**Background**
Packing lines and machine shops need a robot to lift boxes and workpieces from a conveyor or machine and stack them on pallets. By hand this is heavy, repetitive work. We want a floor-mounted four-axis palletizing robot arm. Its control cabinet, with drives and air valve, stands apart and is not part of this job.

**Goals**
- Carry 35 kg, gripper included, at 1900 mm from the waist axis.
- Keep the load level everywhere, and turn it about a vertical axis.
- At 1500 mm from the waist axis, work with the tool face from 200 to 1200 mm above the floor.
- Swing through at least 300° at the waist. Swing the full load through 90° at full reach within 1.5 s.
- Return to a taught point within ±0.1 mm.

**Constraints**
- Volume: 300 a year.
- Cost aim: below 9,000 euros per arm, without cabinet.
- Mass: at most 350 kg, for the lifting gear on customers' sites.
- Supply: 220 V, 3 kW.
- Tool interface: ISO 9409-1-100-6-M8. Near it, 24 V, at least eight signals and compressed air at 6 bar.
- Floor fixing: M16 anchors.
- Environment: indoors, with dust and splashes, IP54.
- Duty: two shifts of continuous cycling. Lubrication and resetting of the axes' zero must be possible on site without dismantling the arm.
- Safety: the arm holds its pose when power fails. If the control loses position, the waist and both arm links must still be stopped at the ends of their travel against full drive torque.

---

**What 35 kg at 1900 mm asks of the joints**

I set the shoulder 227 mm ahead of the waist axis and 529 mm above the floor, with two links of 785 mm and the tool axis 150 mm ahead of the wrist pivot. With the links 28° short of straight, reach is 227 + 2 × 785 × cos 14° + 150 = 1900 mm.

If the wrist is kept level from the turntable, the load's share of shoulder torque is 35 × 9.81 × 1.523 = 523 N m. The links add about as much again; I estimate 1100 N m in all. At the elbow, load and a 12 kg wrist need 47 × 9.81 × 0.785 = 362 N m, plus the forearm's own weight.

I limit tool acceleration to 1.2 g under full load, to protect the waist and flange bearings. In a lift, the moment about the wrist pivot is then 47 × 9.81 × 2.2 × 0.15 = 152 N m.

**Keeping the load level without a fifth motor**

A driven wrist pitch axis could hold that moment with a gear like the flange's. It would add a motor, reducer, brake and drive, with about 4.9 kg at the wrist, for a tilt that nobody needs. Two parallelograms do the job with castings and bearings. They are no lighter, but they cost less, so the cost aim decides.

The first runs from a post on the turntable along the lower arm to a bell crank at the elbow. The second runs from the crank along the forearm to a horn on the wrist. Post and crank share one leg, 412 back and 220 up; crank and horn share the other, 173 forward and 146 up.

A parallelogram fails when it lies flat. The front one does so with the forearm 40° above level, so the forearm stops at 25° in normal work. The rod still has a lever of 226 × sin 15.2° = 59 mm there, and carries 152 / 0.059 = 2.6 kN. For normal work I allow 3.5 kN, which also covers braking a load whose centre hangs up to 100 mm below the flange.

**Where the elbow motor sits**

A motor at the shoulder could drive the elbow through a push rod. That keeps 17.3 kg of motor and gear off the arm, but needs another crank, rod and set of bearings, with dead centres of its own. On the elbow that mass costs 17.3 × 9.81 × 0.762 = 129 N m at the shoulder, which the drive can bear. The motor therefore rides in an open pocket of the forearm. The shoulder's rated 1225 N m covers the estimated static torque, so there is no balancer either, though the margin is only about a tenth.

**Four drives, two of them alike**

| Axis | Motor | Reducer | Rated / peak | Speed |
|---|---|---|---|---|
| Waist | 3 kW | RV-125N | 1225 / 3060 N m | 198°/s |
| Shoulder | 3 kW | RV-125N | 1225 / 3060 N m | 148°/s |
| Elbow | 1.8 kW | RV-60N | 575 / 1500 N m | 248°/s |
| Flange | 750 W | strain wave, size 25 | 82 / 178 N m | 222°/s |

Waist and shoulder share motor and reducer, which helps purchasing. Their input gears differ, since the motors enter from opposite ends. Each reducer's own bearings carry its joint.

For the 90° swing at full reach, the waist cruises at 2.1 rad/s. That takes 8.4 m/s² of the 11.8 allowed and leaves 4.3 rad/s² for speeding up, so the swing takes about 1.25 s. With an estimated 230 kg m² it needs about 1000 N m.

On the aluminium links, steel rings spread the load of the carrier screws. At the shoulder, 16 M10 at 38 kN on a 68 mm radius hold 16 × 38 × 68 × 0.15 = 6200 N m by friction, twice the peak torque.

**Iron below, aluminium above**

At 300 a year, sand castings suit the cost aim: patterns are cheap, and cores give hollow links. Dies would not pay back, and weldments would need many fitted joints. Castings get 1.2° of draft and 2.5 mm of stock on machined faces. Related seats are cut in one set-up, because link lengths and bearing lines depend on them.

The base and post are grey iron and the turntable ductile iron. Lower arm, forearm and wrist are A356-T6. Iron links with the same walls would weigh about 2.6 times as much and use up the shoulder's margin.

The waist's peak torque sizes the lower arm sideways. Its box is 62 mm thick and about 180 wide, with 10 mm walls, and has a section modulus of 78 cm³ with its rounded edges: 3060 N m gives 39 MPa at most in the plain section. Openings weaken it, so each has a collar. I estimate that the elbow gives 3.3 mm sideways at that torque.

The crank is ductile iron and the rods cast iron. Covers are laser-cut sheet, all flat but one.

**Stopping when the encoders are wrong**

A 36 mm steel pin under the turntable meets a rib on the base just past 170° each way. Peak torque puts 3060 / 0.256 = 12 kN on it, 77 mm below its boss, which gives about 205 MPa, of the 345 at which S355 yields. It stays soft, so that a full-speed crash bends it and it can be changed from outside.

A cast stud on the upright stops the lower arm. Peak torque and the estimated weight together put (3060 + 1100) / 0.153 = 27 kN on it, 44 mm from its root. That gives about 125 MPa in its 46 mm foot, of the 320 at which this iron yields. The upright's web behind it is still to be worked out. Two polyurethane buffers stop the forearm at 27° above level and 98° below. They act through the linkage. At the lower one the elbow's peak torque puts 1500 / (0.226 × sin 138°) = 9.9 kN on the front rod. The rear rod can see 1500 / 0.12 = 12.5 kN, where its lever is shortest.

**Cables past solid reducers**

None of the reducers is hollow. In the waist the lines lie in two spring guards that roll round the base's pedestal, bending on a 74 mm radius. Above it, conduit loops cross shoulder, elbow and wrist outside the joints. No cable has a joint in the forearm, whose hollow is open and drained.

**Building it up and looking after it**

Base, waist reducer, the waist's cable loops and turntable go together first, then the waist motor. The shoulder reducer, lower arm and forearm follow, each with its drive. The crank slides onto its stub. The post is a separate piece, so it can be set on the rear rod's pin before it is dowelled down. Front rod, wrist, the rest of the harness and covers come last.

The reducers' grease nipples and drains are reached from outside. Pins and a key set all four zeros in one pose, with the lower arm 70.2° above level and the forearm level.

**Check against the brief**

The model that follows does not yet have the elbow's fixed stops, a shoulder stop sized for a full-speed crash, or rod bearings large enough for the forearm's stops. All are called for below and must be made before its release.

- Payload and reach: met by calculation, 35 kg at 1900 mm. Static shoulder torque is to be measured.
- Level load, turning about a vertical axis: met, by parallelograms with equal opposite sides that stay at least 13° off their dead centres.
- Working height at 1500 mm: met. The tool face reaches about 1410 mm with the forearm at its 25° limit, and goes down to the floor.
- Waist travel: met, 340°.
- Swing time: met by calculation, about 1.25 s. Top speed, full load and full reach cannot be used together.
- Repeatability: to be tested. Precision reducers and preloaded pivots serve it.
- Mass: met, 300 kg.
- Supply: 220 V met; mean power over a cycle to be tested against 3 kW.
- Tool interface: met in screws, pilot and face. The face has the standard's 125 mm; 114 mm would fall 11 mm short. That leaves a rim of 4 mm beside it, too narrow for a zeroing pin, so the key joins slots in the rims of flange and seal ring, even with a gripper on. Tool services: met, with ten signals, 24 V and a 6 mm air line.
- Floor fixing: met, eight M16.
- IP54 and two-shift life: to be tested.
- Greasing and zeroing on site: met. The four reducers have their ports, and the rods' ball bearings are greased for life. The roller bearings of crank and wrist take grease through a nipple on each of their three caps, since the life of a first filling alone is not known. The old grease leaves past their shaft seals, whose lips point away from the bearings. Changing the waist's cables, however, means lifting off the turntable.
- Holding on power failure: every motor has a holding brake. The shoulder's must hold 1100 / 121 = 9 N m. With the 1.3 usual for loads held against gravity, the large motors are specified with a brake of at least 1.3 × 9.1 = 12 N m. The elbow's has at least 5 N m, good for 5 × 120 / 1.3 = 460 N m. Load and wrist ask 362 N m there, and the forearm's casting at most 8.6 × 9.81 × 0.785 = 66 N m. Both ratings are to be confirmed when the motors are bought and again once the static torques are measured.
- End stops at full drive torque: missed at the elbow; met at the waist; not yet shown at the shoulder, where the stud bears it by estimate but the web behind must be calculated before release; not shown at the forearm, where the linkage takes several times its working load. The rear rod's 12.5 kN exceeds the 2 × 5 = 10 kN static rating of the ball bearings in each eye. These must be larger, and rods, pins and crank worked out for such a stop, before it is tested. The shoulder stop is not sized for a full-speed crash. Its stud and buffer and the arm's lugs must be, once the arm's energy is worked out, which may cost some travel. The elbow's own angle has only soft limits behind the forearm's buffers. These are lost with the position, so lower arm and forearm need fixed stops against each other at both ends. Still to be worked out are their places, clear of linkage and conduits through the whole travel, and their size, for the elbow's 1500 N m and the arm's energy.
- Cost: not costed; castings, machining and bought parts must be priced against the 9,000 euros before release. The passive linkage, sand castings, flat covers, shared large drives and solid reducers serve it.

design.py (build123d, millimetres) builds the pieces and their assembly, and ends with product, the parts list, where each made piece names the folder of its shop programs. Its other words: bodies: what moves as one, the first standing still; joins: how the copies of a body hold; joints: a tree, each at 0 in the pose drawn; after: joints that move first; lifts_off: kept on by its weight, or free to be pulled out; loops: pins that close a linkage; couples: gears, screws, belts and cables; cables: drawn only; order: each copy with the way it comes from, and how far; show: about six seconds of the product at work; stands: false if it is held, hung or bolted down; mounted: what a wall, door or bench holds; carries: the load of its use; yearly: how many are made in a year; spec: the ratings, loads, sizes and flows of such a product; drives: what moves each axis; tools: tool points with their payload; unit: two parts of one bought reducer or screw. Part 1 of 5:

FILE: design.py
"""Four-axis palletizing arm, 35 kg at 1900 mm. The arm reaches toward -x; its levelling linkage lies on the +y side."""

from collections import namedtuple
from functools import cache
from math import acos, asin, atan2, cos, degrees, radians, sin, tan

from build123d import *


# ---------------------------------------------------------------- skeleton
SHOULDER_X, SHOULDER_Z = -227, 529
LINK = 785  # lower arm, forearm and both rods, pin to pin
LOWER_ARM_ANGLE, FOREARM_ANGLE = 60.2, 12.4  # above level
REAR_LEG, FRONT_LEG = (412, 220), (-173, 146)  # the crank's legs; post and horn repeat them
TOOL_X, TOOL_Z = -150, -118  # tool face, from the wrist pivot
ZERO_ARM_ANGLE = 70.2  # the one zeroing pose: the lower arm stands at this angle (J2 = +15), and the forearm lies level (J3 = +20)
# Two buffers on the forearm's far side stop it, whatever the encoders say: above level on the front rod's eye, 13 degrees short of
# the rod's dead centre, and below level on a ramp of the wrist, short of the J4 motor
FOREARM_STOPS, ARM_BUFFER, BUFFER_CORE = (27, -98), (23.4, 36, 1, 23), (13, 24, 0, 24)

# ---------------------------------------------------------------- foundry and fits
DRAFT, STOCK = 1.2, 2.5
PLAY, GROUND_PLAY = 0.03, 0.01  # off the shaft of each pilot and slip fit, and of each ground bearing seat
LEAD = 0.5  # lead-in chamfer
CORD, RING_LEAD, RING_SET = 2, 2.75, 0.8  # O-ring cord, the chamfer that holds it, and its centre from the corner
FACE_GROOVE = (3, 1.55)  # width and depth for that cord in a flat face
PITCH = {3: 0.5, 4: 0.7, 5: 0.8, 6: 1, 8: 1.25, 10: 1.5, 12: 1.75}
TAP_DRILL = {3: 2.5, 4: 3.3, 5: 4.2, 6: 5, 8: 6.8, 10: 8.5, 12: 10.2}
CLEAR = {3: 3.4, 4: 4.5, 5: 5.5, 6: 6.6, 8: 9, 10: 11, 12: 13.5}
HEAD = {3: 5.5, 4: 7, 5: 8.5, 6: 10, 8: 13, 10: 16, 12: 18}  # ISO 4762
COUNTERBORE = {4: 8, 8: 14, 10: 17.5}
LOCK_WASHER = {4: (4.3, 8, 0, 0.5), 8: (8.4, 15, 0, 0.8)}  # DIN 6797, drawn flat
DOWEL_D, DOWEL_L, DOWEL_OUT = 8, 20, 8
DOWEL_TRAVEL = 2  # the pilot centres each gear's output; its dowel only clocks it, in a radial slot so much longer than wide
PORT, PORT_PITCH, PASSAGE = 10, 1, 6  # grease ports M10x1, for DIN 71412 nipples and DIN 906 plugs
KEY_SLOT = 6  # width of the zeroing slots

# ---------------------------------------------------------------- drives
# ring: the radius of the O-ring under the flange. The two larger sizes have the short shaft that reducers ask for
Motor = namedtuple("Motor", "frame length corner notch flange spigot spigot_l ring pcd screw grip shaft shaft_l key end_screw encoder encoder_l socket_z socket_d")
MOTOR_180 = Motor(182, 168, 116, 59, 18, 114.3, 3.2, 79.5, 200, 12, 35, 35, 40, (10, 8, 28), 8, 82, 65, 87, 36)
MOTOR_130 = Motor(131, 134, 83, 41, 13, 110, 5, 60, 145, 8, 30, 22, 33, (6, 6, 22), 6, 80, 41, 68, 32)
MOTOR_80 = Motor(80, 188, 53, 26, 9, 70, 3, 38, 90, 5, 20, 19, 35, (6, 6, 20), 5, 0, 0, 0, 0)
# Cycloidal reducers; lengths run from the carrier's face. bolts: the carrier's screws (count, circle, first angle, length); dowel: its radius;
# gap and bore: the wall toward a motor on the carrier's side; spur: where the spur gears lie, which every pinion must meet;
# ring: the radius of the O-ring in the carrier's face, which keeps the clamped face dry; input_seal: runs on the input gear's sleeve
Reducer = namedtuple("Reducer", "carrier pilot flange nose front back length case_pcd screw case_grip bolts dowel recess gap bore centre pinion spur seal ring input_seal")
RV_125 = Reducer(160, 186, 221, 12, 26, 50, 80, 204, 10, 45, (16, 136, 0, 40), 68, 10, 36, 62, 52, 32, (9, 35), (178, 10), 41, (50, 68, 8))
RV_60 = Reducer(128, 151, 183, 6, 14, 34, 70, 168, 8, 30, (12, 90, 15, 30), 56, 4, 31, 42, 38, 22, (7, 29), (143, 8), 27, (35, 50, 7))
CASE_SCREWS, CARRIER_SCREW, GREASE_GAP = 16, 10, 2
# Steel rings spread the carrier screws' 38 kN each on the aluminium; by friction J2 then holds 6200 N m and J3 3080, their emergency stop torques
CLAMP_RING_T, SHOULDER_RING_W, ELBOW_RING_W = 4, 22, 19
J1_CARRIER_Z, J2_CARRIER_Y, J2_MOTOR_Y, J3_CARRIER_Y = 262, 90, -16, 44
# Strain wave unit, size 25; heights from the wrist pivot
WAVE_PILOT, WAVE_FLANGE, WAVE_OUTPUT, WAVE_BORE, WAVE_HUB = 86, 107, 68, 61.5, 34
WAVE_CAM, WAVE_WAY = (61.3, 23, 35), 64  # the generator's bearing, from the motor's flange, and the bore that it passes with the motor
WAVE_TOP, WAVE_SEAT, WAVE_FOOT, WAVE_END, WAVE_FACE = -38, -54, -66, -82, -88
WAVE_PCD, WAVE_SCREWS, OUTPUT_PCD, OUTPUT_SCREWS, OUTPUT_RING, OUTPUT_DOWEL = 96, 10, 42, 8, 29, 7

# ---------------------------------------------------------------- base
DRUM_R, DRUM_IN, DRUM_FOOT, DRUM_TOP, FLOOR_Z = 202, 188, 12, 176, 26
PEDESTAL_R, PEDESTAL_IN, PEDESTAL_ROOF = 116, 103, 164
LUG_W, LUG_X, LUG_LOW = 41, 218, 160  # the rib on the box's roof is J1's stop; it steps down under the skirt
INLET_ANGLE, INLET_R, INLET_Z, INLET_WEB = 25, 84, 156, 22  # J1 is greased from outside, through a web above the harness's lower runs
WAIST_SEAL = (390, 170, 178, 6.5)  # V-ring VL 400: its spigot, shoulder, counterface and height
ZERO_RIB = (22, 217, 166, 4)  # width, radius, top and the depth of J1's zeroing slot, which a key joins to the skirt's
FOOT = ((170, -75), (271, -52), (289, -34), (289, 34), (271, 52), (170, 75))  # along and across its diagonal
GUSSET_FOOT, GUSSET_TOP, GUSSET_Z, DRUM_BLEND = (262, 49), (184, 66), 66, (8, 17)  # the blend's radius, and its half angle on each foot
ANCHOR, ANCHOR_D, ANCHOR_SPOT, BASE_DOWEL = (164, 196), 18, (34, 4), 192
BOX_W, BOX_END, BOX_LOW, BOX_HIGH, BOX_STEP, BOX_WALL, BOX_R, BOX_BLEND = 256, 387, 144, 167, (293, 315), 10, 8, 50
EARTH_AT, EARTH_NUT = (362, 81), (13, 6.8)
BREATHER_AT = (300, 0)  # in the lowest floor
PLATE_T, GASKET_T, SHEET_T = 3, 1, 2
# Covers with few screws lie on cellular rubber, which needs only 0.1 MPa: it is cut half as thick again as it sits. Rings set the connector plate's gap
FOAM_T, BOX_PLATE_T, BOX_FOAM_T, BOX_SPACER = 1.5, 5, 3, (4.3, 8, 0, 2)
PLATE_W, PLATE_SCREWS = 250, [(y, z) for y in (-116, 116) for z in (21, 156)]
Opening = namedtuple("Opening", "y z w h screws collar")
POWER_OPENING = Opening(-37, 60, 112, 35, [(y, z) for y in (-65, 65) for z in (-16, 16)], (120, 43))  # EN 175301-801 bulkhead housing, size 24 B
ENCODER_OPENING = Opening(-51, 123, 86, 35, [(y, z) for y in (-51.5, 51.5) for z in (-16, 16)], (93.5, 43))  # likewise, size 16 B
SERVICE_OPENING = Opening(78, 61, 25, 39, [(-22, 0), (22, 0)], (31, 45))
HOUSING_FLANGE, HOUSING_H, PEG, BARREL_L = 4, 28, (5, 4), 12  # the hoods' levers lock on the pegs, the round plugs' nuts on the barrels
SIGNAL_AT, SIGNAL_D, AIR_AT, AIR_D = (93, 129), 30, (55, 129), 12
SIGNAL_SCREWS, SOCKET_DEPTH = ((-15, 15), (15, -15)), 31
EARTH_BAR, EARTH_SCREWS = (204, 10, 8), [(y, 31) for y in (-92, 2, 95)]
# The harness lies round the pedestal in two spring guards, on a liner; each bend rolls half as far as the waist turns
LOOP_R, LOOP_TURN, FLOOR_CLIP, SHELF_CLIP, GUARD_D = 150, 135, 35, 22, 24
LINER, LINER_T, LINER_GAP, CLIP_BORE, CLIP_EAR = (129, 180), 2, 31, 24, 22
# Their upper runs lie on a tray that covers the grease web. It turns on a ledge of the pedestal: the two bends draw it round by its saddles
TRAY_Z, TRAY_T, TRAY_HUB, TRAY_PLAY, SADDLE = 173, 5, (114, 127), 0.5, (36, 60, 100)  # saddle: width, radius, angle

# ---------------------------------------------------------------- turntable
SKIRT_R, SKIRT_IN, SKIRT_Z, SKIRT_TOP = 214, 205, 168, 216
DOME_R, DOME_EDGE, DECK_Z, WALL = 204, 38, 290, 12
BOSS_R, MOTOR_PAD, MOTOR_FLAT = 112, (2, 0, 202, 204, 46), 188
# J1's stop pin meets the rib just past 170 degrees each way. It bears the drive's peak torque at 205 MPa; at full speed and load it takes the 1840 J
# by bending 40 degrees under 34 kN, of the 52 at which it would ride over the rib, and is then changed from outside
STOP_R, STOP_D, STOP_PLAY, STOP_Z, STOP_BOSS, STOP_SCREW_Z, BUFFER = 256, 36, 0.2, (147, 234, 296), (45, 425), 278, (35, 44, 0, 20)
STOP_FACE, STOP_WEB = 50, (-190, 36)  # spot face round the pin; the web ties its boss to the dome: inner end and half width
# J2's stop: a stud on the upright's back wears a buffer like J1's, which a lug on the arm's hub meets just past each end of the range.
# Its radius and angle from the shoulder; its shoulder and its end; its foot's radius and top, which a rib ties to the brace
STUD_R, STUD_ANGLE, STUD_Y, STUD_FOOT, STUD_RIB = 153, 312, (61, 84.5), (23, 58), (355, 9)
# The deck is thicker under the upright and the wing, and ribs carry it to the dome's wall
DECK_T, DECK_SECTOR, DECK_RIBS, DECK_RIB, FOOT_BLEND = 22, (115, 245), (135, 170, 200, 230), (12, 242), 10
OUTLET_SLOPE, OUTLET_RIB, J2_INLET_Y = 12, (22, 304), 5  # J1's old grease leaves by the port in the wing's pad, through a rib on the deck
SHELF = (124, 168)  # front and width of the floor that carries the loops' upper clips
HOOD_R, HOOD_IN, HOOD_Y, UPRIGHT_Y, WEB_Y, CASE_BOSS_R = 131, 121, -70, 30, 16, 113
RIB_FOOT, RIB_Y, RIB_FLARE = (-184, 176), -105, (425, 470)
REAR_WALL_X, REAR_FLARE = -109, ((-70, 528), (-78, 506), (-146, 478))
WING_Y, WING = (-146, -135), ((-108, 270), (120, 270), (120, 344), (-100, 478), (-108, 478))
PAD_Y, PAD_X, PAD_TOP = -157, (-106, 118), 345
PAD_HOLES, PAD_PORT, PAD_SINK = ((-97, 336), (-37, 336), (24, 336), (100, 336), (-67, 299), (-7, 299), (82, 299)), (13, 299), (16, 10)
LIFT_PAD, LIFT_PAD_Y, LIFT_HOLES = (95, 250, 190, 44), 210, (110, 24)  # this pad and the wing's take the two lifting brackets; its threads lie where the wall keeps them blind
MARK_R, MARK_W, MARK_Y, MARK_Z, MARK_SLOT = 164, 60, 12, 177, 3  # zeroing block, from the shoulder; an 8 mm pin through it finds the arm's boss
BRACE, BRACE_T = ((UPRIGHT_Y - 2, 280), (128, 280), (128, 295), (UPRIGHT_Y - 2, 396)), 20  # in line with the rear wall
HOUSING_Z, JUNCTION_Y, JUNCTION_X = 183, (-112, 97), (126, 281)
JUNCTION_NOSE, HOUSING_CORNER = ((126, -76), (180, -112)), ((281, 138), (220, 200))
NOSE_BLEND, HOOD_EDGE = ((-31, 7), (-32.6, 2), (-34.4, -0.5)), 4  # from the nose into the dome: angle and height of each section
JUNCTION_ROOM = ((146, -72), (184, -98), (273, -98), (273, 85), (146, 85))
SIDE_BOX_Y, SIDE_BOX = (105, 200), ((-30, 280), (217, 280), (217, 290), (127, 405), (-30, 405))
SIDE_COVER = ((-30, 292), (215, 292), (127, 405), (-30, 405))
SIDE_OPENING = ((-14, 304), (190, 304), (121, 393), (-14, 393))  # its front wall is thick enough to keep the gland plate's threads blind
SIDE_SCREWS = ((-24, 298), (88, 298), (200, 298), (163, 349), (124, 399), (50, 399), (-24, 399), (-24, 349))
SIDE_GLAND, SIDE_DRAIN = (153, 352), (153, 309)  # y, z; the breather plug drains the box's floor
TRANSIT, TRANSIT_Z, BACKUP_WAY = (138, 152, 64, 56, 10), (290, 304), (124, 168)  # the sealed way through the side box's floor
LID_X, LID_Y, LID_LOW, LID_RETURN, BEND_R = (128, 289), 98, 180, 18, 2
LID_NOSE, LID_OPENING = ((128, -78), (184, -110)), (207, 68, 24, 32)
LID_SLITS, LID_SLIT = (-94, 91), (2, 189, 200)
LEADS = ((4, 7.5, 13), (-7.5, 6, 5.5), (4, -7.5, 13), (-7.5, -6, 5.5))  # place in the lid and diameter of the power and encoder leads of J1 and J2
LID_SCREWS, FLAP_SCREWS = ((136, -64), (136, 61), (240, -103), (240, 91)), [(x, z) for x in (191, 272) for z in (222, 277)]
STRIP_AT, STRIP, STRIP_SCREWS, BOND_AT = (250, -5), (40, 150, 36), 134, (212, -70)  # terminal strip and earth stud
TRUNK_Y = 10  # where the power trunk meets the strip
CELLS, CELL_PEGS, PEG_D = ((-26, 20), (-26, 0)), ((2.75, 6), (49.23, -6)), 2.64  # AA holders
BOARD, BOARD_T, BOARD_R, BOARD_AT, BOARD_HOLES, BOARD_PLUG, STANDOFF_D, STANDOFF_L = (92, 70), 1.6, 2, (68, 348), (84, 62), (20, -26), 4.2, 8

# ---------------------------------------------------------------- post
POST_Y, POST_PARTING, POST_BOSS_Y, POST_BOSS_R, POST_RECESS = (121, 143), 132, (106, 145), 22, (34, 14)
POST_Z, POST_FOOT_X, POST_FOOT_Y, POST_FOOT_H = 408, (-14, 88), (110, 170), 16
POST = ((-10, 420), (86, 420), (106, 448), (206, 741), (165, 760), (1, 522), (-10, 484))
POST_WINDOWS = (((36, 535), (104, 530), (149, 663), (126, 665)), ((12, 430), (66, 430), (96, 513), (23, 513), (12, 484)))
POST_SCREWS, POST_DOWELS, POST_ROW = (2, 37, 72), (19.5, 54.5), 158

# ---------------------------------------------------------------- lower arm: x runs from shoulder to elbow
ARM_Y, ARM_PARTING, ARM_EDGE, ARM_WALL, DISC_Y = (82, 144), 110, (16, 18), 10, 132  # the far side and the walls are sized for the waist's peak torque
ARM = ((0, 0, 124), (290, 2360, 2500), (785, 0, 91), (620, 238, -190), (410, 1243, -1200), (148, 118, -52))
HUB_R, HUB_Y, HUB_BORE, HUB_BLEND, HUB_RECESS = 127, 33, 232, (60, 180), (100, 111)
HEAD_R, HEAD_RECESS, STUB_PAD_R, STUB_Y, STUB_PILOT, STUB_RING = 94, 76, 48, 140, (30, 10), 21
ARM_MARK_ANGLE, ARM_MARK, ARM_PIN = 14, (15, 60), (9, 52)  # J2's zeroing boss: radius and face of its two steps
ARM_RIB_ANGLE, ARM_RIB_R, ARM_RIB_Y, ARM_MARK_RIB, BOSS_BLEND = -30, (122, 196), 47, 20, 8
ARM_TRAVEL, OVERRUN = (-10, 133), 0.5  # J2's range from the pose as drawn, and how far the arm runs past it to its buffer
# The two lugs: radius and width at root and tip, the haunch under the flank, and their face, which passes the J1 motor
STOP_LUG_R, STOP_LUG_W, STOP_LUG_HAUNCH, STOP_LUG_Y = (HUB_R - 6, 166), (48, 20), 14, 64
ARM_BOSS = (168, -11, 13, 55)  # x, z, radius, face
HEAD_BOSS_R, HEAD_BOSS_ANGLE, HEAD_BOSS = 104, 230, (9, 72)
ELBOW_MARK_R, ELBOW_MARK = 106, (10, 72)  # J3's zeroing lug, radius and face; an 8 mm pin from the forearm's pocket finds it
ARM_GLAND = (589, -63)
ARM_INLET, ARM_WINDOW, ARM_COVER = (195, -30), (515, -50, 90, 50), (124, 80)
ARM_COVER_SCREWS = [(x, z) for x in (-55, 55) for z in (-33, 33)]
COLLAR_H, INLET_COLLAR, GLAND_COLLAR = 8, 70, (40, 6)  # each opening has a collar that makes up for it
ARM_FLOOR, ARM_CLIP, ARM_BOND = (513, -38, 48, 20, 102), (526, -38), (500, -38)  # pad inside the window, for the harness clip and the earth stud
ARM_CLIP_BORE = 20  # it squeezes the harness, which packs to 21
PAD_H, J3_INLET_Z = 2, 62
GLAND_PLATE, GLAND_SCREWS, GLAND_WINDOW = 58, 47, 48
# Conduit glands with strain relief: the body squeezes a rubber insert with a hole for each line, which seals and grips. insert: diameter, from, to
Gland = namedtuple("Gland", "thread tail bore insert conduit body across length nut")
LARGE_GLAND, SMALL_GLAND = Gland(32, 10, 25, (27, 4, 16), 28.5, 38, 41, 38, 40), Gland(20, 8, 15.5, (18, 2, 12), 21, 27, 28, 26, 24)
# Place in the bundle and diameter: J3 and J4 motor cables, their encoder cables, tool cable, air tube and earth wire. They fan out in the inserts and the transit
HARNESS, INSERT_SPREAD, TRANSIT_SPREAD = ((5.5, 0, 10), (-4, -5.1, 8), (2.6, -7.3, 5.5), (2.6, 7.3, 5.5), (-7.1, 1.6, 6.5), (-3.3, 6.7, 6), (-1.7, 0.9, 4)), 1.12, 1.5

# ---------------------------------------------------------------- forearm: the wrist lies toward -x
FOREARM_Y, FOREARM_EDGE, FOREARM_WALL = 43, (30, 12), 6
FOREARM = ((0, 0, 99), (-785, 0, 49), (-370, -948, -900))
RIM_Y, RIM_X, ROOT_R = -22, (-194, -105), 90
POCKET = ((0, 0, 90), (-156, 32, 20), (-153, -29, 22))
BULKHEAD_X, BULKHEAD_WINDOW, MOTOR_WALL_X, HOLLOW_END = (-196, -189), (-38, 32, -6), -98, -752
TIP_R, TIP_Y, SIGHT_HOLE = 45, 44, (-193, -20, 26)
FOREARM_PADS = ((-790, -706, 44, 61, -24), (-300, -212, 78, 89, -16), (-45, 22, 98, 102, -16))  # from, to, height at each, near edge
FOREARM_GLAND, OUTLET_AT, OUTLET, OUTLET_SCREWS, OUTLET_WINDOW = (-233, 9), (-632, 5), (78, 47), (68, 38), (64, 35)
TOOL_SOCKET_X, TOOL_SOCKET_D, TOOL_SOCKET_DEPTH, TOOL_SOCKET_SCREWS, LEAD_GLAND_X = 11, 24, 20, 24, -19
PANEL = (-560, -300, -18, 26, 1)  # sunk field on the near face
FOREARM_BOND, FOREARM_DRAIN = (-154, -34), (-747, -32, 6)  # earth stud, and the drain of the hollow's far end
EAR, EAR_Y = (113, 50), (38, 53)  # reach and width of the ear
HIGH_STOP_Y, HIGH_STOP_R, HIGH_STOP_RIB, LOW_STOP, LOW_STOP_R = 108, 20, (16, -48, 68), (80, 35), 16  # the buffers' bosses; the low one's radius and angle from the wrist pivot
J3_OUTLET, OUTLET_BOSS = (38.5, -99), 22  # y, z
J4_LEADS = ((-3.2, 8), (4.5, 5.5))  # place in their conduit and diameter

# ---------------------------------------------------------------- crank, rods, pivots
CRANK_Y, CRANK_WEB_Y, CRANK_RIM, CRANK_CORNER = (181, 207), 199, 7, 4
CRANK_HUB_R, CRANK_HUB_Y, CRANK_CAP_Y, CRANK_BOSS_R = 46, 154, 213, 23
CRANK = ((0, 0, 45), (94, 52, -44), (380, -110, -300), (*REAR_LEG, 27), (292, 97, 150), (-28, 432, -260), (*FRONT_LEG, 27), (-150, -4, -100))
# The front rod pulls far out of the crank's plane, so the front leg's web is thick at the back, and the hub flares into the rims
CRANK_BACK_Y, CRANK_BACK_X, CRANK_FLARE = 222, (-20, 75), (96, 160)
CRANK_BLEND = 20  # from the front boss into the rims
CRANK_RIBS = (((-53, 183), (-71, 58)), ((30, 187), (74, 78)), ((192, 231), (220, 147)))
EYE_L, EYE_R, EYE_LIP, EYE_BORE, ROD_T, EYE_GAP = 32, 29, 4, 37, 16, 2
REAR_ROD_Y, FRONT_ROD_Y = 147, 106  # near face of the eyes
REAR_ROD = ((0, 0, 35), (LINK, 0, 35), (680, 156, -150), (105, 156, -150))
FRONT_ROD = ((0, 0, 33), (-84, 142.5, -130), (84 - LINK, 142.5, -130), (-LINK, 0, 33), (84 - LINK, -142.5, -130), (-84, -142.5, -130))
BALL_BEARING, BALL_INNER, BALL_ROW, CIRCLIP = (20, 42, 12), 27, (37, 6), (44.5, 1.75, 1.85)  # 6004-2RS; DIN 472 groove, ring and groove width
PIN_SEAT, PIN_COLLAR, WASHER_T, END_THREAD = 16, 26, 5, 18
ROLLER_BEARING, ROLLER_INNER, SEAL_D, SEAL_W = (35, 62, 18), 47, 42, 7  # 32007 X
SEAL_ROOM = 2  # between each pivot seal and its bearing; the seal's lip points away from the bearing, so that old grease leaves past it
CONE_SHOULDER, CUP_SHOULDER, CAGE_ROOM = 41, 55, 4  # its abutments, which keep clear of the cage
STUB_D, STUB_T, STUB_PCD, STUB_SCREWS = 90, 12, 68, 6
HUB_CLIP = (65, 2, 2.15)  # DIN 472 62x2: the crank's bearings stand back to back against it, each on a spacer
CUP_SPACER = (CUP_SHOULDER, ROLLER_BEARING[1], 0, CAGE_ROOM - HUB_CLIP[1] / 2)
HUB_SHIM, CAP_SHIM = (ROLLER_BEARING[0], CONE_SHOULDER, 0, 2 * CAGE_ROOM), (CUP_SHOULDER, ROLLER_BEARING[1], 0, 0.5)  # packs, picked to preload the crank's and the wrist's bearings
CAP_D, CAP_T, CAP_SPIGOT, CAP_PCD = 82, 3, 5.5, 74
CAP_BOSS = (18, 8)  # diameter and top of the boss that takes the cap's grease nipple
CLAMP_GAP = 0.5  # a shaft ends this far short of the rings that its washer clamps

# ---------------------------------------------------------------- wrist, from its pivot
WRIST_R, WRIST_NECK_R, WRIST_Z, WRIST_STEP, WRIST_TOP = 77, 73, -69, -46, -16
CHEEK_Y, CHEEK_BOSS_R, CHEEK_BOSS_Y = (46, 71), 43, 79
CHEEK = ((0, 0, 41), (-72, -12, 30), (-134, -26, 10), (-134, -38, 6))
HORN_Y, HORN_BOSS_R = (79, 101), 30
HORN = ((*FRONT_LEG, 28), (-186, -36, 8), (-98, -36, 8))
HORN_FOOT_Z, HORN_FIELD, HORN_FIELD_DEPTH = -18, ((*FRONT_LEG, 20), (-180, -4, 6), (-116, -4, 6)), 10
HORN_LUG, HORN_HOLE = (-157, 96, 8), (-152, 141)
WRIST_PAD_X, WRIST_PAD_Z, WRIST_PAD_Y, WRIST_PAD_HOLES = (-173, -125), (-37, -16), -80, ((-167, -22), (-131, -22), (-149, -30))
WRIST_LUG = (0, -48, 8, -62)  # x, z, radius, face
WRIST_PORT_Z = -30
RAMP_R, RAMP_FOOT = (36, 96), ((-122, -24), (-40, -10))  # on the far cheek, for the forearm's low buffer
BRACKET_GLAND = (-149, 2)  # the pad carries a bracket for the J4 leads' gland
RING_D, RING_PILOT, RING_END, RING_PCD, RING_SCREWS, RING_BORE, RING_SEAL = 131, 4, -94, 119, 6, 108, (80, 100, 10)
RING_PLAY = 0.2  # its recess is milled, not bored
FLANGE_D, FLANGE_Z, FLANGE_FACE_D, FLANGE_RECESS = 133, (-95, -113), 125, 4
TOOL_PCD, TOOL_PILOT = 100, (63, 6)  # ISO 9409-1-100-6-M8
FLANGE_MARK = (61, -107, -83)  # J4's zeroing slot, which a key joins across the rims of flange and seal ring: radius of its floor, and its two ends

# ---------------------------------------------------------------- frames
X, Y, Z = Vector(1, 0, 0), Vector(0, 1, 0), Vector(0, 0, 1)
SHOULDER = Vector(SHOULDER_X, 0, SHOULDER_Z)
ELBOW = SHOULDER + X.rotate(Axis.Y, -LOWER_ARM_ANGLE) * LINK
WRIST = ELBOW - X.rotate(Axis.Y, FOREARM_ANGLE) * LINK
REAR, FRONT = Vector(REAR_LEG[0], 0, REAR_LEG[1]), Vector(FRONT_LEG[0], 0, FRONT_LEG[1])
ON_ARM, ON_FOREARM = Location(SHOULDER, (0, -LOWER_ARM_ANGLE, 0)), Location(ELBOW, (0, FOREARM_ANGLE, 0))
ON_CRANK, ON_WRIST = Location(ELBOW), Location(WRIST)
ON_REAR_ROD, ON_FRONT_ROD = Location(SHOULDER + REAR, (0, -LOWER_ARM_ANGLE, 0)), Location(ELBOW + FRONT, (0, FOREARM_ANGLE, 0))
# A reducer's plane lies on its carrier's face and looks into it, a motor's on its flange; each in the frame of the casting that the part is bolted to.
J1 = Plane((0, 0, J1_CARRIER_Z), X, -Z)
J2, J2_CASE = Plane(Y * J2_CARRIER_Y, X, -Y), Plane(SHOULDER + Y * J2_CARRIER_Y, X, -Y)
J3, J3_CASE = Plane(Y * J3_CARRIER_Y, -Z, Y), Plane((LINK, J3_CARRIER_Y, 0), X, Y)
J1_MOTOR, J2_MOTOR = J1.offset(-RV_125.gap), Plane(SHOULDER + Y * J2_MOTOR_Y, X, Y)
J3_MOTOR, J4_MOTOR = J3.offset(-RV_60.gap), Plane((TOOL_X, 0, WRIST_TOP), X, -Z)
PEDESTAL_Z, MOTOR_PAD_Z = J1_CARRIER_Z - RV_125.back, J1_CARRIER_Z + RV_125.gap
HEAD_Y, ROOT_Y = J3_CARRIER_Y + RV_60.back, J3_CARRIER_Y + RV_60.recess
HOUSING_FLOOR, BRACE_X = HOUSING_Z + 10, (SHOULDER_X + HOOD_R - 1 - BRACE_T, SHOULDER_X + HOOD_R - 1)
BEARING_Y = CHEEK_Y[0] + SEAL_W + SEAL_ROOM  # inner face of each wrist bearing
CRANK_BEARING_Y = CRANK_HUB_Y + SEAL_W + SEAL_ROOM
HUB_CLIP_Y = CRANK_BEARING_Y + ROLLER_BEARING[2] + CUP_SPACER[3]
OUTER_BEARING_Y = CRANK_BEARING_Y + ROLLER_BEARING[2] + HUB_SHIM[3]
LOW = (Align.CENTER, Align.CENTER, Align.MIN)

# ---------------------------------------------------------------- machined features
# way points into the metal. A hole's thread is (size, depth), with a pitch if it is fine; its sink is a counterbore (diameter, depth).
Hole = namedtuple("Hole", "at way d depth thread sink reamed pitch", defaults=(None, None, False, None))
# A seat is a round face (0: none of its own) with bores in it: steps of (diameter, depth, lead-in); those with a lead-in are H7.
Seat = namedtuple("Seat", "at way face steps", defaults=((),))
# A flat is an oblong face with the cutter's radius at its corners; its length runs along "along". A pocket has walls all round.
Flat = namedtuple("Flat", "at way along length width radius pocket", defaults=(10, False))
# A ring is a round groove or rebate between two radii; a slot has its two ends on its floor, and a lead-in if it is a fit.
Ring = namedtuple("Ring", "at way inner outer depth")
Slot = namedtuple("Slot", "start end way width depth lead", defaults=(KEY_SLOT, KEY_SLOT, 0))


def polar(radius, angle, x=0):
    return x + radius * cos(radians(angle)), radius * sin(radians(angle))


def circle(count, pcd, start=0):
    return [polar(pcd / 2, start + 360 * k / count) for k in range(count)]


def corners(length, width):
    return [(x * length / 2, y * width / 2) for x, y in ((-1, -1), (1, -1), (1, 1), (-1, 1))]


def facing(at, way, along=X):
    return Plane(Vector(at), along, way)


def spots(plane, points, depth=0):
    return [plane.from_local_coords((x, y, depth)) for x, y in points]


def tapped(places, way, size, depth):
    return [Hole(Vector(at), way, TAP_DRILL[size], round(depth + 3 * PITCH[size]), (size, depth)) for at in places]


def cleared(places, way, size, depth, sink=0):
    return [Hole(Vector(at), way, CLEAR[size], depth, None, (COUNTERBORE[size], sink) if sink else None) for at in places]


def dowelled(places, way, depth, d=DOWEL_D):
    return [Hole(Vector(at), way, d, depth, reamed=True) for at in places]


def motor_spots(motor):
    return circle(4, motor.pcd, 45)


def carrier_spots(rv):
    return circle(*rv.bolts[:3])


def case_spots(rv):
    return circle(CASE_SCREWS, rv.case_pcd, 180 / CASE_SCREWS)


def carrier_dowel(rv, outward=0):
    count, _, first, _ = rv.bolts
    return [polar(rv.dowel + outward, first + 180 - 180 / count)]


def carrier_head(rv):
    """Where the carrier screws' heads bear: they leave 1.5 d of thread in the carrier."""
    return 1.5 * CARRIER_SCREW - rv.bolts[3]


def pilot_depth(motor):
    return round(motor.spigot_l + 1)


def motor_seat(plane, motor, bore, depth, seal=None, face=0):
    """The motor's pilot, the seat of the input seal, and a through bore that is the datum for the reducer's pilot on the other side."""
    steps = [(motor.spigot, pilot_depth(motor)), *([(seal[1], pilot_depth(motor) + seal[2])] if seal else []), (bore, depth + 1)]
    return Seat(plane.origin, plane.z_dir, face, tuple((*step, LEAD) for step in steps))


def motor_groove(plane, motor):
    return Ring(plane.origin, plane.z_dir, motor.ring - FACE_GROOVE[0] / 2, motor.ring + FACE_GROOVE[0] / 2, FACE_GROOVE[1])


def carrier_seat(plane, rv, face):
    return Seat(plane.offset(rv.recess).origin, -plane.z_dir, face, ((rv.carrier, rv.recess, LEAD),))


def case_seat(plane, rv, face):
    return Seat(plane.offset(rv.back).origin, plane.z_dir, face, ((rv.pilot, rv.length - rv.back + GREASE_GAP, RING_LEAD),))


def motor_holes(plane, motor):
    return tapped(spots(plane, motor_spots(motor)), plane.z_dir, motor.screw, motor.grip - motor.flange + 3)


def carrier_bolts(plane, rv, wall):
    return cleared(spots(plane, carrier_spots(rv), -wall), plane.z_dir, CARRIER_SCREW, wall + 1, max(wall + carrier_head(rv), 0))


def dowel_slot(plane, rv):
    ends = [carrier_dowel(rv, s * DOWEL_TRAVEL / 2)[0] for s in (-1, 1)]
    return Slot(*spots(plane, ends, -DOWEL_OUT - 1), -plane.z_dir, DOWEL_D + PLAY, DOWEL_OUT + 1, LEAD)


def case_holes(plane, rv):
    return tapped(spots(plane, case_spots(rv), rv.back), plane.z_dir, rv.screw, 2 * rv.screw + 4)


def plate_holes(plane, points, depth=10):
    """M4 threads under a plate; the plane looks out of the casting."""
    return tapped(spots(plane, points), -plane.z_dir, 4, depth)


def port(plane, depth):
    """A grease port; the plane looks out of the casting."""
    return Hole(plane.offset(1).origin, -plane.z_dir, PORT - PORT_PITCH, depth + 1, (PORT, 13), pitch=PORT_PITCH)


def pin_seat(at, way, face):
    return Seat(Vector(at), way, face, ((BALL_BEARING[0], PIN_SEAT + 1, LEAD),))


GLAND_SPOTS, CAP_SPOTS = corners(GLAND_SCREWS, GLAND_SCREWS), circle(3, CAP_PCD, 90)
BOX_FACE = facing((BOX_END, 0, 0), X, Y)
SIDE_GLAND_FACE, SIDE_BREATHER = facing((SIDE_BOX[0][0] - PAD_H, *SIDE_GLAND), -X, Y), facing((SIDE_BOX[0][0], *SIDE_DRAIN), -X, Y)
ARM_GLAND_FACE = facing((ARM_GLAND[0], ARM_Y[0] - PAD_H, ARM_GLAND[1]), -Y)
ARM_INLET_FACE = facing((ARM_INLET[0], ARM_Y[1] + COLLAR_H, ARM_INLET[1]), Y)
ARM_COVER_FACE = facing((ARM_WINDOW[0], ARM_Y[1] + COLLAR_H, ARM_WINDOW[1]), Y)
FOREARM_GLAND_FACE = facing((FOREARM_GLAND[0], -FOREARM_Y - PAD_H, FOREARM_GLAND[1]), -Y)
OUTLET_FACE = facing((OUTLET_AT[0], -FOREARM_Y - PAD_H, OUTLET_AT[1]), -Y)
FOREARM_BOND_FACE = facing((FOREARM_BOND[0], FOREARM_Y - FOREARM_WALL, FOREARM_BOND[1]), -Y)
STUB_FACE = facing((LINK, STUB_Y, 0), Y)
ARM_CLIP_FACE, ARM_BOND_FACE = (facing((x, ARM_FLOOR[4], z), Y, -Z) for x, z in (ARM_CLIP, ARM_BOND))
CRANK_CAP_FACE = facing(Y * CRANK_CAP_Y, Y, -X)
WRIST_CAP_FACES = [facing(-Y * CHEEK_BOSS_Y, -Y), facing(Y * CHEEK_BOSS_Y, Y, -X)]
STRIP_FACE, LIFT_FACE = facing((*STRIP_AT, HOUSING_FLOOR), Z), facing((LIFT_PAD[0], LIFT_PAD_Y, LIFT_PAD[1]), Y)
J4_AXIS = facing((TOOL_X, 0, 0), Z)


def pad_flat(plane, length, width):
    return Flat(plane.origin, -plane.z_dir, plane.x_dir, length + 6, width + 6)


ANCHORS = [(sx * x, sy * y, FLOOR_Z) for sx, sy in corners(2, 2) for x, y in (ANCHOR, ANCHOR[::-1])]
BASE_SEATS = [case_seat(J1, RV_125, 2 * PEDESTAL_R + 6)]
BASE_RINGS = [Ring(Z * (DRUM_TOP + STOCK), -Z, DRUM_R - 20, DRUM_R, STOCK), Ring(Z * DRUM_TOP, -Z, WAIST_SEAL[0] / 2, WAIST_SEAL[0] / 2 + 20, DRUM_TOP - WAIST_SEAL[1]),
              Ring(Z * PEDESTAL_Z, -Z, TRAY_HUB[0], TRAY_HUB[0] + 20, PEDESTAL_Z - TRAY_Z)]
BASE_SLOTS = [Slot(*(Vector(0, r, ZERO_RIB[2] - ZERO_RIB[3]) for r in (ZERO_RIB[1] + KEY_SLOT, DRUM_R + 1)), -Z)]
BASE_FLATS = [Flat(Vector(x, y, 0), Z, Vector(x, y, 0).normalized(), 140, 160) for x, y in corners(325, 325)]
BASE_FLATS += [Flat(Vector(BOX_END, 0, (DRUM_FOOT + BOX_HIGH) / 2), -X, Y, BOX_W + 20, BOX_HIGH - DRUM_FOOT + 20, 25)]
CLIP_SPOTS, GRIP_SPOTS = ([Vector(*polar(LOOP_R + CLIP_EAR, s * angle), z) for s in (-1, 1)] for angle, z in ((FLOOR_CLIP, FLOOR_Z), (SHELF_CLIP, HOUSING_FLOOR)))
INLET_WALL, POCKET_FLOOR = DRUM_R - (INLET_Z - PORT - DRUM_FOOT) * tan(radians(DRAFT)), J1_CARRIER_Z - RV_125.length - GREASE_GAP
J1_INLET, BREATHER = facing(Z * INLET_Z, X.rotate(Axis.Z, INLET_ANGLE), Z).offset(INLET_WALL), facing((*BREATHER_AT, DRUM_FOOT), -Z)
INLET_HOLES = [port(J1_INLET, round(INLET_WALL - INLET_R)), Hole(Vector(*polar(INLET_R, INLET_ANGLE), POCKET_FLOOR), -Z, PORT, POCKET_FLOOR - INLET_Z + PORT / 2), port(BREATHER, BOX_WALL + 5)]
BASE_HOLES = (INLET_HOLES + [Hole(Vector(at), -Z, ANCHOR_D, FLOOR_Z + 1, None, ANCHOR_SPOT) for at in ANCHORS]
              + dowelled([(x, y, FLOOR_Z) for x, y in corners(2 * BASE_DOWEL, 2 * BASE_DOWEL)], -Z, FLOOR_Z + 1)
              + case_holes(J1, RV_125) + plate_holes(BOX_FACE, PLATE_SCREWS, 12) + tapped([(*EARTH_AT, BOX_HIGH)], -Z, 8, BOX_WALL + 3) + tapped(CLIP_SPOTS, -Z, 6, FLOOR_Z - DRUM_FOOT + 2))

J1_OUTLET = facing((PAD_PORT[0], PAD_Y + PAD_SINK[1], PAD_PORT[1]), -Y.rotate(Axis.X, -OUTLET_SLOPE))
J2_INLET = facing(SHOULDER + Vector(-HOOD_R, J2_INLET_Y, 0), -X, Y)
MARK_HOLE = polar(MARK_R, ZERO_ARM_ANGLE + ARM_MARK_ANGLE)
MARK_X = (MARK_HOLE[0] - MARK_W / 2, MARK_HOLE[0] + MARK_W / 2)
STOP_SEAT, STOP_SCREW = Seat(Vector(-STOP_R, 0, STOP_Z[1]), Z, STOP_FACE, ((STOP_D, STOP_Z[2] - STOP_Z[1], LEAD),)), Vector(-STOP_R, STOP_BOSS[0], STOP_SCREW_Z)
STUD_AT = polar(STUD_R, STUD_ANGLE)
STUD_END = facing(SHOULDER + Vector(STUD_AT[0], STUD_Y[1], STUD_AT[1]), -Y)
POST_SCREW_SPOTS, POST_DOWEL_SPOTS = ([Vector(x, POST_ROW, POST_Z) for x in xs] for xs in (POST_SCREWS, POST_DOWELS))
POST_FOOT = Vector(sum(POST_FOOT_X) / 2, sum(POST_FOOT_Y) / 2, POST_Z)
POST_FOOT_L, POST_FOOT_W = POST_FOOT_X[1] - POST_FOOT_X[0], POST_FOOT_Y[1] - POST_FOOT_Y[0]
TURNTABLE_SEATS = [motor_seat(J1_MOTOR, MOTOR_180, RV_125.bore, RV_125.gap, RV_125.input_seal), carrier_seat(J1, RV_125, 2 * BOSS_R + 2),
                   motor_seat(J2_MOTOR, MOTOR_180, RV_125.bore, J2_CARRIER_Y - RV_125.length - J2_MOTOR_Y, RV_125.input_seal), case_seat(J2_CASE, RV_125, 2 * CASE_BOSS_R + 2), STOP_SEAT,
                   Seat(STUD_END.origin, -Y, 2 * STUD_FOOT[0])]
TURNTABLE_RINGS = [motor_groove(J1_MOTOR, MOTOR_180), motor_groove(J2_MOTOR, MOTOR_180), Ring(Z * SKIRT_Z, Z, SKIRT_IN - 20, SKIRT_IN, WAIST_SEAL[2] - SKIRT_Z),
                   Ring(STUD_END.origin, -Y, (STOP_D - STOP_PLAY) / 2, (STOP_D - STOP_PLAY) / 2 + 20, STUD_Y[1] - STUD_Y[0])]
TURNTABLE_SLOTS = [Slot(*(SHOULDER + Vector(MARK_HOLE[0], s * (MARK_Y + KEY_SLOT), MARK_Z - MARK_SLOT) for s in (-1, 1)), -Z),
                   Slot(*(Vector(0, r, SKIRT_Z + ZERO_RIB[3]) for r in (SKIRT_R + KEY_SLOT, SKIRT_IN - KEY_SLOT)), Z), dowel_slot(J1, RV_125)]
TURNTABLE_FLATS = [
    Flat(Vector(115, -7, MOTOR_PAD_Z), -Z, X, 420, 214, 40),  # the waist motor's pad and the junction box's rim
    Flat(POST_FOOT, -Z, X, POST_FOOT_L + 30, POST_FOOT_W + 30, 40),
    Flat(SHOULDER + Vector(MARK_HOLE[0], 0, MARK_Z), -Z, X, MARK_W + 40, 82, 40),
    Flat(J2_MOTOR.origin, Y, X, MOTOR_FLAT, MOTOR_FLAT, 32, True),
    Flat(Vector(sum(PAD_X) / 2, PAD_Y, DECK_Z + 34), Y, X, PAD_X[1] - PAD_X[0] + 44, 66),
    Flat(Vector(94, SIDE_BOX_Y[1], 344), -Y, X, 270, 136),
    pad_flat(LIFT_FACE, *LIFT_PAD[2:]), pad_flat(SIDE_GLAND_FACE, GLAND_PLATE, GLAND_PLATE)]
TURNTABLE_HOLES = (
    motor_holes(J1_MOTOR, MOTOR_180) + carrier_bolts(J1, RV_125, RV_125.gap) + motor_holes(J2_MOTOR, MOTOR_180) + case_holes(J2_CASE, RV_125)
    + tapped(POST_SCREW_SPOTS, -Z, 10, 18) + dowelled(POST_DOWEL_SPOTS, -Z, DOWEL_L / 2 + 1)
    + tapped([(x, PAD_Y, z) for x, z in PAD_HOLES], Y, 8, 12) + [Hole(Vector(PAD_PORT[0], PAD_Y, PAD_PORT[1]), Y, *PAD_SINK, None, PAD_SINK)] + tapped(spots(LIFT_FACE, corners(*LIFT_HOLES)), -Y, 8, 14)
    + dowelled([SHOULDER + Vector(MARK_HOLE[0], -MARK_Y, MARK_HOLE[1])], Y, 2 * MARK_Y + 1) + cleared([STOP_SCREW], -Y, 8, STOP_BOSS[0] - STOP_D / 2 + 2, 4)
    + tapped([(x, y, MOTOR_PAD_Z) for x, y in LID_SCREWS], -Z, 4, 9) + tapped([(x, JUNCTION_Y[0], z) for x, z in FLAP_SCREWS], Y, 4, 8)
    + tapped([(x, SIDE_BOX_Y[1], z) for x, z in SIDE_SCREWS], -Y, 4, 9) + plate_holes(SIDE_GLAND_FACE, GLAND_SPOTS)
    + plate_holes(STRIP_FACE, [(0, -STRIP_SCREWS / 2), (0, STRIP_SCREWS / 2)], 12) + tapped([(*BOND_AT, HOUSING_FLOOR)], -Z, 8, 13)
    + tapped(GRIP_SPOTS, -Z, 6, 12) + [port(J1_OUTLET, 124), port(SIDE_BREATHER, 22), port(J2_INLET, HOOD_R - RV_125.pilot / 2 + 13)])

POST_PIN = SHOULDER + REAR
POST_SEATS = [pin_seat(POST_PIN + Y * POST_BOSS_Y[1], -Y, 2 * POST_BOSS_R + 2), Seat(POST_PIN + Y * POST_BOSS_Y[0], Y, 2 * POST_BOSS_R + 2, ((*POST_RECESS, 0),))]
POST_FLATS = [Flat(POST_FOOT, Z, X, POST_FOOT_L + 20, POST_FOOT_W + 20)]
POST_LEDGE = Vector(POST_FOOT.X, POST_Y[1], POST_Z + POST_FOOT_H)  # where the screws' heads bear
POST_HOLES = cleared([POST_PIN + Y * (POST_BOSS_Y[1] - PIN_SEAT - 1)], -Y, 8, 10) + cleared(POST_SCREW_SPOTS, Z, 10, POST_FOOT_H + 1) + dowelled(POST_DOWEL_SPOTS, Z, POST_FOOT_H + 1)

J2_OUTLET, J3_INLET = facing(Y * HUB_RECESS[1], Y), facing((LINK, DISC_Y, J3_INLET_Z), Y)
ARM_MARK_AT, HEAD_BOSS_AT, ELBOW_MARK_AT = polar(MARK_R, ARM_MARK_ANGLE), polar(HEAD_BOSS_R, HEAD_BOSS_ANGLE, LINK), polar(ELBOW_MARK_R, 180 - ZERO_ARM_ANGLE, LINK)
# The stub's pilot is bored through from the reducer's side, so that it is in line with J3; an O-ring under the stub keeps the grease in.
STUB_BORE = Seat(J3_CASE.offset(RV_60.length + GREASE_GAP).origin, Y, 0, ((STUB_PILOT[0], STUB_Y + STOCK + 1 - J3_CARRIER_Y - RV_60.length - GREASE_GAP, LEAD),))

ARM_SEATS = [
    Seat(Y * HUB_Y, Y, 2 * HUB_R + 2, ((HUB_BORE, J2_CARRIER_Y - RV_125.recess - HUB_Y, 0), (RV_125.carrier, J2_CARRIER_Y - HUB_Y, LEAD))),
    case_seat(J3_CASE, RV_60, 2 * HEAD_R + 2), Seat(Y * HUB_RECESS[1], -Y, RV_125.bolts[1] + SHOULDER_RING_W + 6),
    STUB_BORE, Seat(STUB_FACE.origin, -Y, 2 * STUB_PAD_R + 2, ((STUB_PILOT[0], LEAD + 0.1, LEAD),))]
ARM_RINGS = [Ring(STUB_FACE.origin, -Y, STUB_RING - FACE_GROOVE[0] / 2, STUB_RING + FACE_GROOVE[0] / 2, FACE_GROOVE[1])]
ARM_SLOTS = [dowel_slot(J2, RV_125)]
ARM_FLATS = [pad_flat(ARM_GLAND_FACE, GLAND_PLATE, GLAND_PLATE), pad_flat(ARM_INLET_FACE, INLET_COLLAR, INLET_COLLAR), pad_flat(ARM_COVER_FACE, *ARM_COVER)]
ARM_HOLES = (cleared(spots(J2, carrier_spots(RV_125)), Y, CARRIER_SCREW, HUB_RECESS[1] + STOCK + 1 - J2_CARRIER_Y)
             + case_holes(J3_CASE, RV_60) + tapped(spots(STUB_FACE, circle(STUB_SCREWS, STUB_PCD)), -Y, 8, 15)
             + plate_holes(ARM_GLAND_FACE, GLAND_SPOTS, 12) + plate_holes(ARM_INLET_FACE, GLAND_SPOTS, 12) + plate_holes(ARM_COVER_FACE, ARM_COVER_SCREWS, 12)
             + dowelled([(x, y, z) for (x, z), y in ((ARM_MARK_AT, ARM_PIN[1]), (ELBOW_MARK_AT, ELBOW_MARK[1]))], Y, 14)
             + tapped([(ARM_BOSS[0], ARM_BOSS[3], ARM_BOSS[1])], Y, 10, 16) + tapped([(HEAD_BOSS_AT[0], HEAD_BOSS[1], HEAD_BOSS_AT[1])], Y, 8, 10))
ARM_JIG_HOLES = [port(face, 24) for face in (J2_OUTLET, J3_INLET)] + tapped([ARM_CLIP_FACE.origin], -Y, 6, 11) + tapped([ARM_BOND_FACE.origin], -Y, 4, 8)

BUFFER_R = ARM_BUFFER[1] / 2
HIGH_STOP_AT = polar(FRONT.length, X.get_angle(FRONT) + FOREARM_STOPS[0] + 2 * degrees(asin((FRONT_ROD[0][2] + BUFFER_R) / 2 / FRONT.length)))
LOW_STOP_AT, RAMP_ANGLE = polar(*LOW_STOP, -LINK), LOW_STOP[1] - FOREARM_STOPS[1] + degrees(asin(BUFFER_R / LOW_STOP[0]))
BUFFER_FACES = [facing((x, y, z), Y) for (x, z), y in ((HIGH_STOP_AT, HIGH_STOP_Y), (LOW_STOP_AT, TIP_Y))]
FOREARM_SEATS = [motor_seat(J3_MOTOR, MOTOR_130, RV_60.bore, RV_60.gap, RV_60.input_seal, 2 * MOTOR_130.corner + 4), carrier_seat(J3, RV_60, 2 * ROOT_R + 2),
                 Seat(Vector(-LINK, -TIP_Y, 0), Y, 2 * TIP_R + 2, ((ROLLER_BEARING[0], 2 * TIP_Y + 1, LEAD),)), Seat(Vector(-LINK, TIP_Y, 0), -Y, 2 * TIP_R + 2),
                 *(Seat(face.origin, -Y, 2 * r + 2) for face, r in zip(BUFFER_FACES, (HIGH_STOP_R, LOW_STOP_R)))]
FOREARM_SLOTS = [dowel_slot(J3, RV_60)]
FOREARM_FLATS = [pad_flat(FOREARM_GLAND_FACE, GLAND_PLATE, GLAND_PLATE), pad_flat(OUTLET_FACE, *OUTLET)]
ELBOW_FLOOR = -carrier_head(RV_60) - CLAMP_RING_T  # under the clamp ring
FOREARM_RINGS = [motor_groove(J3_MOTOR, MOTOR_130), Ring(J3_MOTOR.offset(pilot_depth(MOTOR_130)).origin, Y, (RV_60.bolts[1] - ELBOW_RING_W) / 2 - 0.3, (RV_60.bolts[1] + ELBOW_RING_W) / 2 + 0.3,
                                                         RV_60.gap - pilot_depth(MOTOR_130) - ELBOW_FLOOR)]
J3_OUTLET_FACE = facing((0, *J3_OUTLET), -Z)
OUTLET_HOLES = [port(J3_OUTLET_FACE, 18), Hole(J3_OUTLET_FACE.origin, Z, PASSAGE, -J3_OUTLET[1] - RV_60.bore / 2 + 2)]
FOREARM_HOLES = (OUTLET_HOLES + motor_holes(J3_MOTOR, MOTOR_130) + carrier_bolts(J3, RV_60, ELBOW_FLOOR) + plate_holes(FOREARM_GLAND_FACE, GLAND_SPOTS, 11)
                 + dowelled([(-ELBOW_MARK_R, EAR_Y[1], 0)], -Y, EAR_Y[1] - FOREARM_Y + FOREARM_WALL + 1) + tapped([face.origin for face in BUFFER_FACES], -Y, 12, 24)
                 + [Hole(Vector(FOREARM_DRAIN[0], FOREARM_Y, FOREARM_DRAIN[1]), -Y, FOREARM_DRAIN[2], 2 * FOREARM_WALL)]
                 + plate_holes(OUTLET_FACE, corners(*OUTLET_SCREWS), 11) + plate_holes(FOREARM_BOND_FACE, [(0, 0)], 8))

REAR_BOSS_Y, FRONT_BOSS_Y, HORN_BOSS_Y = REAR_ROD_Y + EYE_L + EYE_GAP, FRONT_ROD_Y + EYE_L + EYE_GAP, FRONT_ROD_Y - EYE_GAP
PIN_WALL = 8  # between a pin's seat and its screw's head
CRANK_SEATS = [
    Seat(Y * CRANK_HUB_Y, Y, 2 * CRANK_HUB_R + 2, ((ROLLER_BEARING[1], CRANK_CAP_Y - CRANK_HUB_Y + STOCK + 1, LEAD),)),
    Seat(Y * CRANK_CAP_Y, -Y, 2 * CRANK_HUB_R - 4, ((ROLLER_BEARING[1], RING_LEAD + 0.1, RING_LEAD),)),
    pin_seat(REAR + Y * REAR_BOSS_Y, Y, 2 * CRANK_BOSS_R + 2), pin_seat(FRONT + Y * FRONT_BOSS_Y, Y, 2 * CRANK_BOSS_R + 2)]
CRANK_HOLES = plate_holes(CRANK_CAP_FACE, CAP_SPOTS) + [
    hole for leg, y, back in ((REAR, REAR_BOSS_Y, CRANK_Y[1]), (FRONT, FRONT_BOSS_Y, CRANK_BACK_Y))
    for hole in cleared([leg + Y * back], -Y, 8, back - y - PIN_SEAT, back - y - PIN_SEAT - 1 - PIN_WALL)]


def eye_seats(x, y):
    return [Seat(Vector(x, y + EYE_L, 0), -Y, 2 * EYE_R + 4, ((BALL_BEARING[1], EYE_L - EYE_LIP, LEAD),)), Seat(Vector(x, y, 0), Y, 2 * EYE_R + 4, ((EYE_BORE, EYE_LIP + 1, 0),))]


REAR_ROD_SEATS = eye_seats(0, REAR_ROD_Y) + eye_seats(LINK, REAR_ROD_Y)
FRONT_ROD_SEATS = eye_seats(0, FRONT_ROD_Y) + eye_seats(-LINK, FRONT_ROD_Y)
CLIP_DEPTH = EYE_LIP + 2 * BALL_BEARING[2]  # from the eye's near face

WRIST_SEATS = [
    motor_seat(J4_MOTOR, MOTOR_80, WAVE_WAY, WRIST_TOP - WAVE_TOP - 1),
    Seat(Vector(TOOL_X, 0, WRIST_Z), Z, 2 * WRIST_R + 2, ((RING_D, RING_PILOT, LEAD), (WAVE_FLANGE + 1, WAVE_SEAT - WRIST_Z, 0), (WAVE_PILOT, WAVE_TOP - WRIST_Z + 1, LEAD))),
    Seat(-Y * CHEEK_BOSS_Y, Y, 2 * CHEEK_BOSS_R + 2, ((ROLLER_BEARING[1], CHEEK_BOSS_Y - CHEEK_Y[0] + 1, RING_LEAD),)),
    Seat(Y * CHEEK_BOSS_Y, -Y, 2 * CHEEK_BOSS_R + 2, ((ROLLER_BEARING[1], CHEEK_BOSS_Y - CHEEK_Y[0] + 1, RING_LEAD),)),
    pin_seat(FRONT + Y * HORN_BOSS_Y, -Y, 2 * HORN_BOSS_R + 2)]
WRIST_PORT_FACES = [facing((TOOL_X + s * WRIST_NECK_R, 0, WRIST_PORT_Z), X * s, Y) for s in (-1, 1)]
WRIST_FLATS, WRIST_RINGS = [Flat(J4_MOTOR.origin, -Z, X, MOTOR_80.frame + 10, MOTOR_80.frame + 10)], [motor_groove(J4_MOTOR, MOTOR_80)]
WRIST_HOLES = (motor_holes(J4_MOTOR, MOTOR_80) + tapped(spots(J4_AXIS, circle(WAVE_SCREWS, WAVE_PCD), WAVE_SEAT), Z, 5, 10)
               + tapped(spots(J4_AXIS, circle(RING_SCREWS, RING_PCD), WRIST_Z + RING_PILOT), Z, 4, 10)
               + [hole for face in WRIST_CAP_FACES for hole in plate_holes(face, CAP_SPOTS)] + cleared([FRONT + Y * (HORN_BOSS_Y - PIN_SEAT - 1)], -Y, 8, PIN_WALL + 1)
               + tapped([(x, WRIST_PAD_Y, z) for x, z in WRIST_PAD_HOLES], Y, 5, 8) + tapped([(WRIST_LUG[0], WRIST_LUG[3], WRIST_LUG[1])], Y, 6, 8))
WRIST_JIG_HOLES = ([port(face, WRIST_NECK_R - WAVE_WAY / 2 + 4) for face in WRIST_PORT_FACES]
                   + [hole for (x, z), size in ((HORN_LUG[:2], 6), (HORN_HOLE, 5)) for hole in tapped([(x, HORN_Y[0], z)], Y, size, 8)])

# ---------------------------------------------------------------- turned pieces: (radius, z) along the outside and along the bore, z rising
PIN_R, PIN_L = (BALL_BEARING[0] - GROUND_PLAY) / 2, EYE_GAP + EYE_LIP + 2 * BALL_BEARING[2] - CLAMP_GAP
SHAFT_R, SHAFT_L = (ROLLER_BEARING[0] - GROUND_PLAY) / 2, BEARING_Y + ROLLER_BEARING[2] - CLAMP_GAP
STUB_L = OUTER_BEARING_Y + ROLLER_BEARING[2] - CLAMP_GAP - STUB_Y
CSK_R, CSK_H = 9, 4.5  # seat of an ISO 10642 M8 head


def stepped(*steps):
    """The outside of a shaft from (diameter, from, to); each outer corner gets its lead-in."""
    points = []
    for k, (d, low, high) in enumerate(steps):
        before, after = (steps[k - 1][0] if k else 0), (steps[k + 1][0] if k + 1 < len(steps) else 0)
        points += [(d / 2 - LEAD, low), (d / 2, low + LEAD)] if d > before else [(d / 2, low)]
        points += [(d / 2, high - LEAD), (d / 2 - LEAD, high)] if d > after else [(d / 2, high)]
    return points


def washer_bore():
    return [(CLEAR[8] / 2, 0), (CLEAR[8] / 2, WASHER_T - CSK_H), (CSK_R, WASHER_T)]


Turned = namedtuple("Turned", "outside bore holes", defaults=((), ()))
ROD_PIN = Turned(stepped((2 * PIN_R, -PIN_SEAT, 0), (PIN_COLLAR, 0, EYE_GAP + EYE_LIP), (2 * PIN_R, EYE_GAP + EYE_LIP, PIN_L)), (),
                 tapped([Z * PIN_L], -Z, 8, END_THREAD) + tapped([-Z * PIN_SEAT], Z, 8, END_THREAD - 4))
PIN_WASHER = Turned(stepped((PIN_COLLAR, 0, WASHER_T)), washer_bore())
SHAFT_WASHER = Turned(stepped((CONE_SHOULDER, 0, WASHER_T)), washer_bore())
STOP_PIN = Turned(stepped((STOP_D - STOP_PLAY, STOP_Z[0], STOP_Z[2])), (), tapped([(0, STOP_D / 2, STOP_SCREW_Z)], -Y, 8, 16))
WRIST_SHAFT = Turned(stepped((2 * SHAFT_R, -SHAFT_L, SHAFT_L)), (), tapped([Z * SHAFT_L], -Z, 8, END_THREAD) + tapped([-Z * SHAFT_L], Z, 8, END_THREAD))
SPACER = Turned(stepped((SEAL_D, 0, BEARING_Y - TIP_Y)), [(ROLLER_BEARING[0] / 2, 0), (ROLLER_BEARING[0] / 2, BEARING_Y - TIP_Y)])
CRANK_STUB = Turned(
    stepped((STUB_PILOT[0] - PLAY, -STUB_PILOT[1], 0), (STUB_D, 0, STUB_T), (SEAL_D, STUB_T, CRANK_BEARING_Y - STUB_Y), (2 * SHAFT_R, CRANK_BEARING_Y - STUB_Y, STUB_L)), (),
    tapped([Z * STUB_L], -Z, 8, END_THREAD) + cleared([(x, y, STUB_T) for x, y in circle(STUB_SCREWS, STUB_PCD)], -Z, 8, STUB_T + 1, 8))
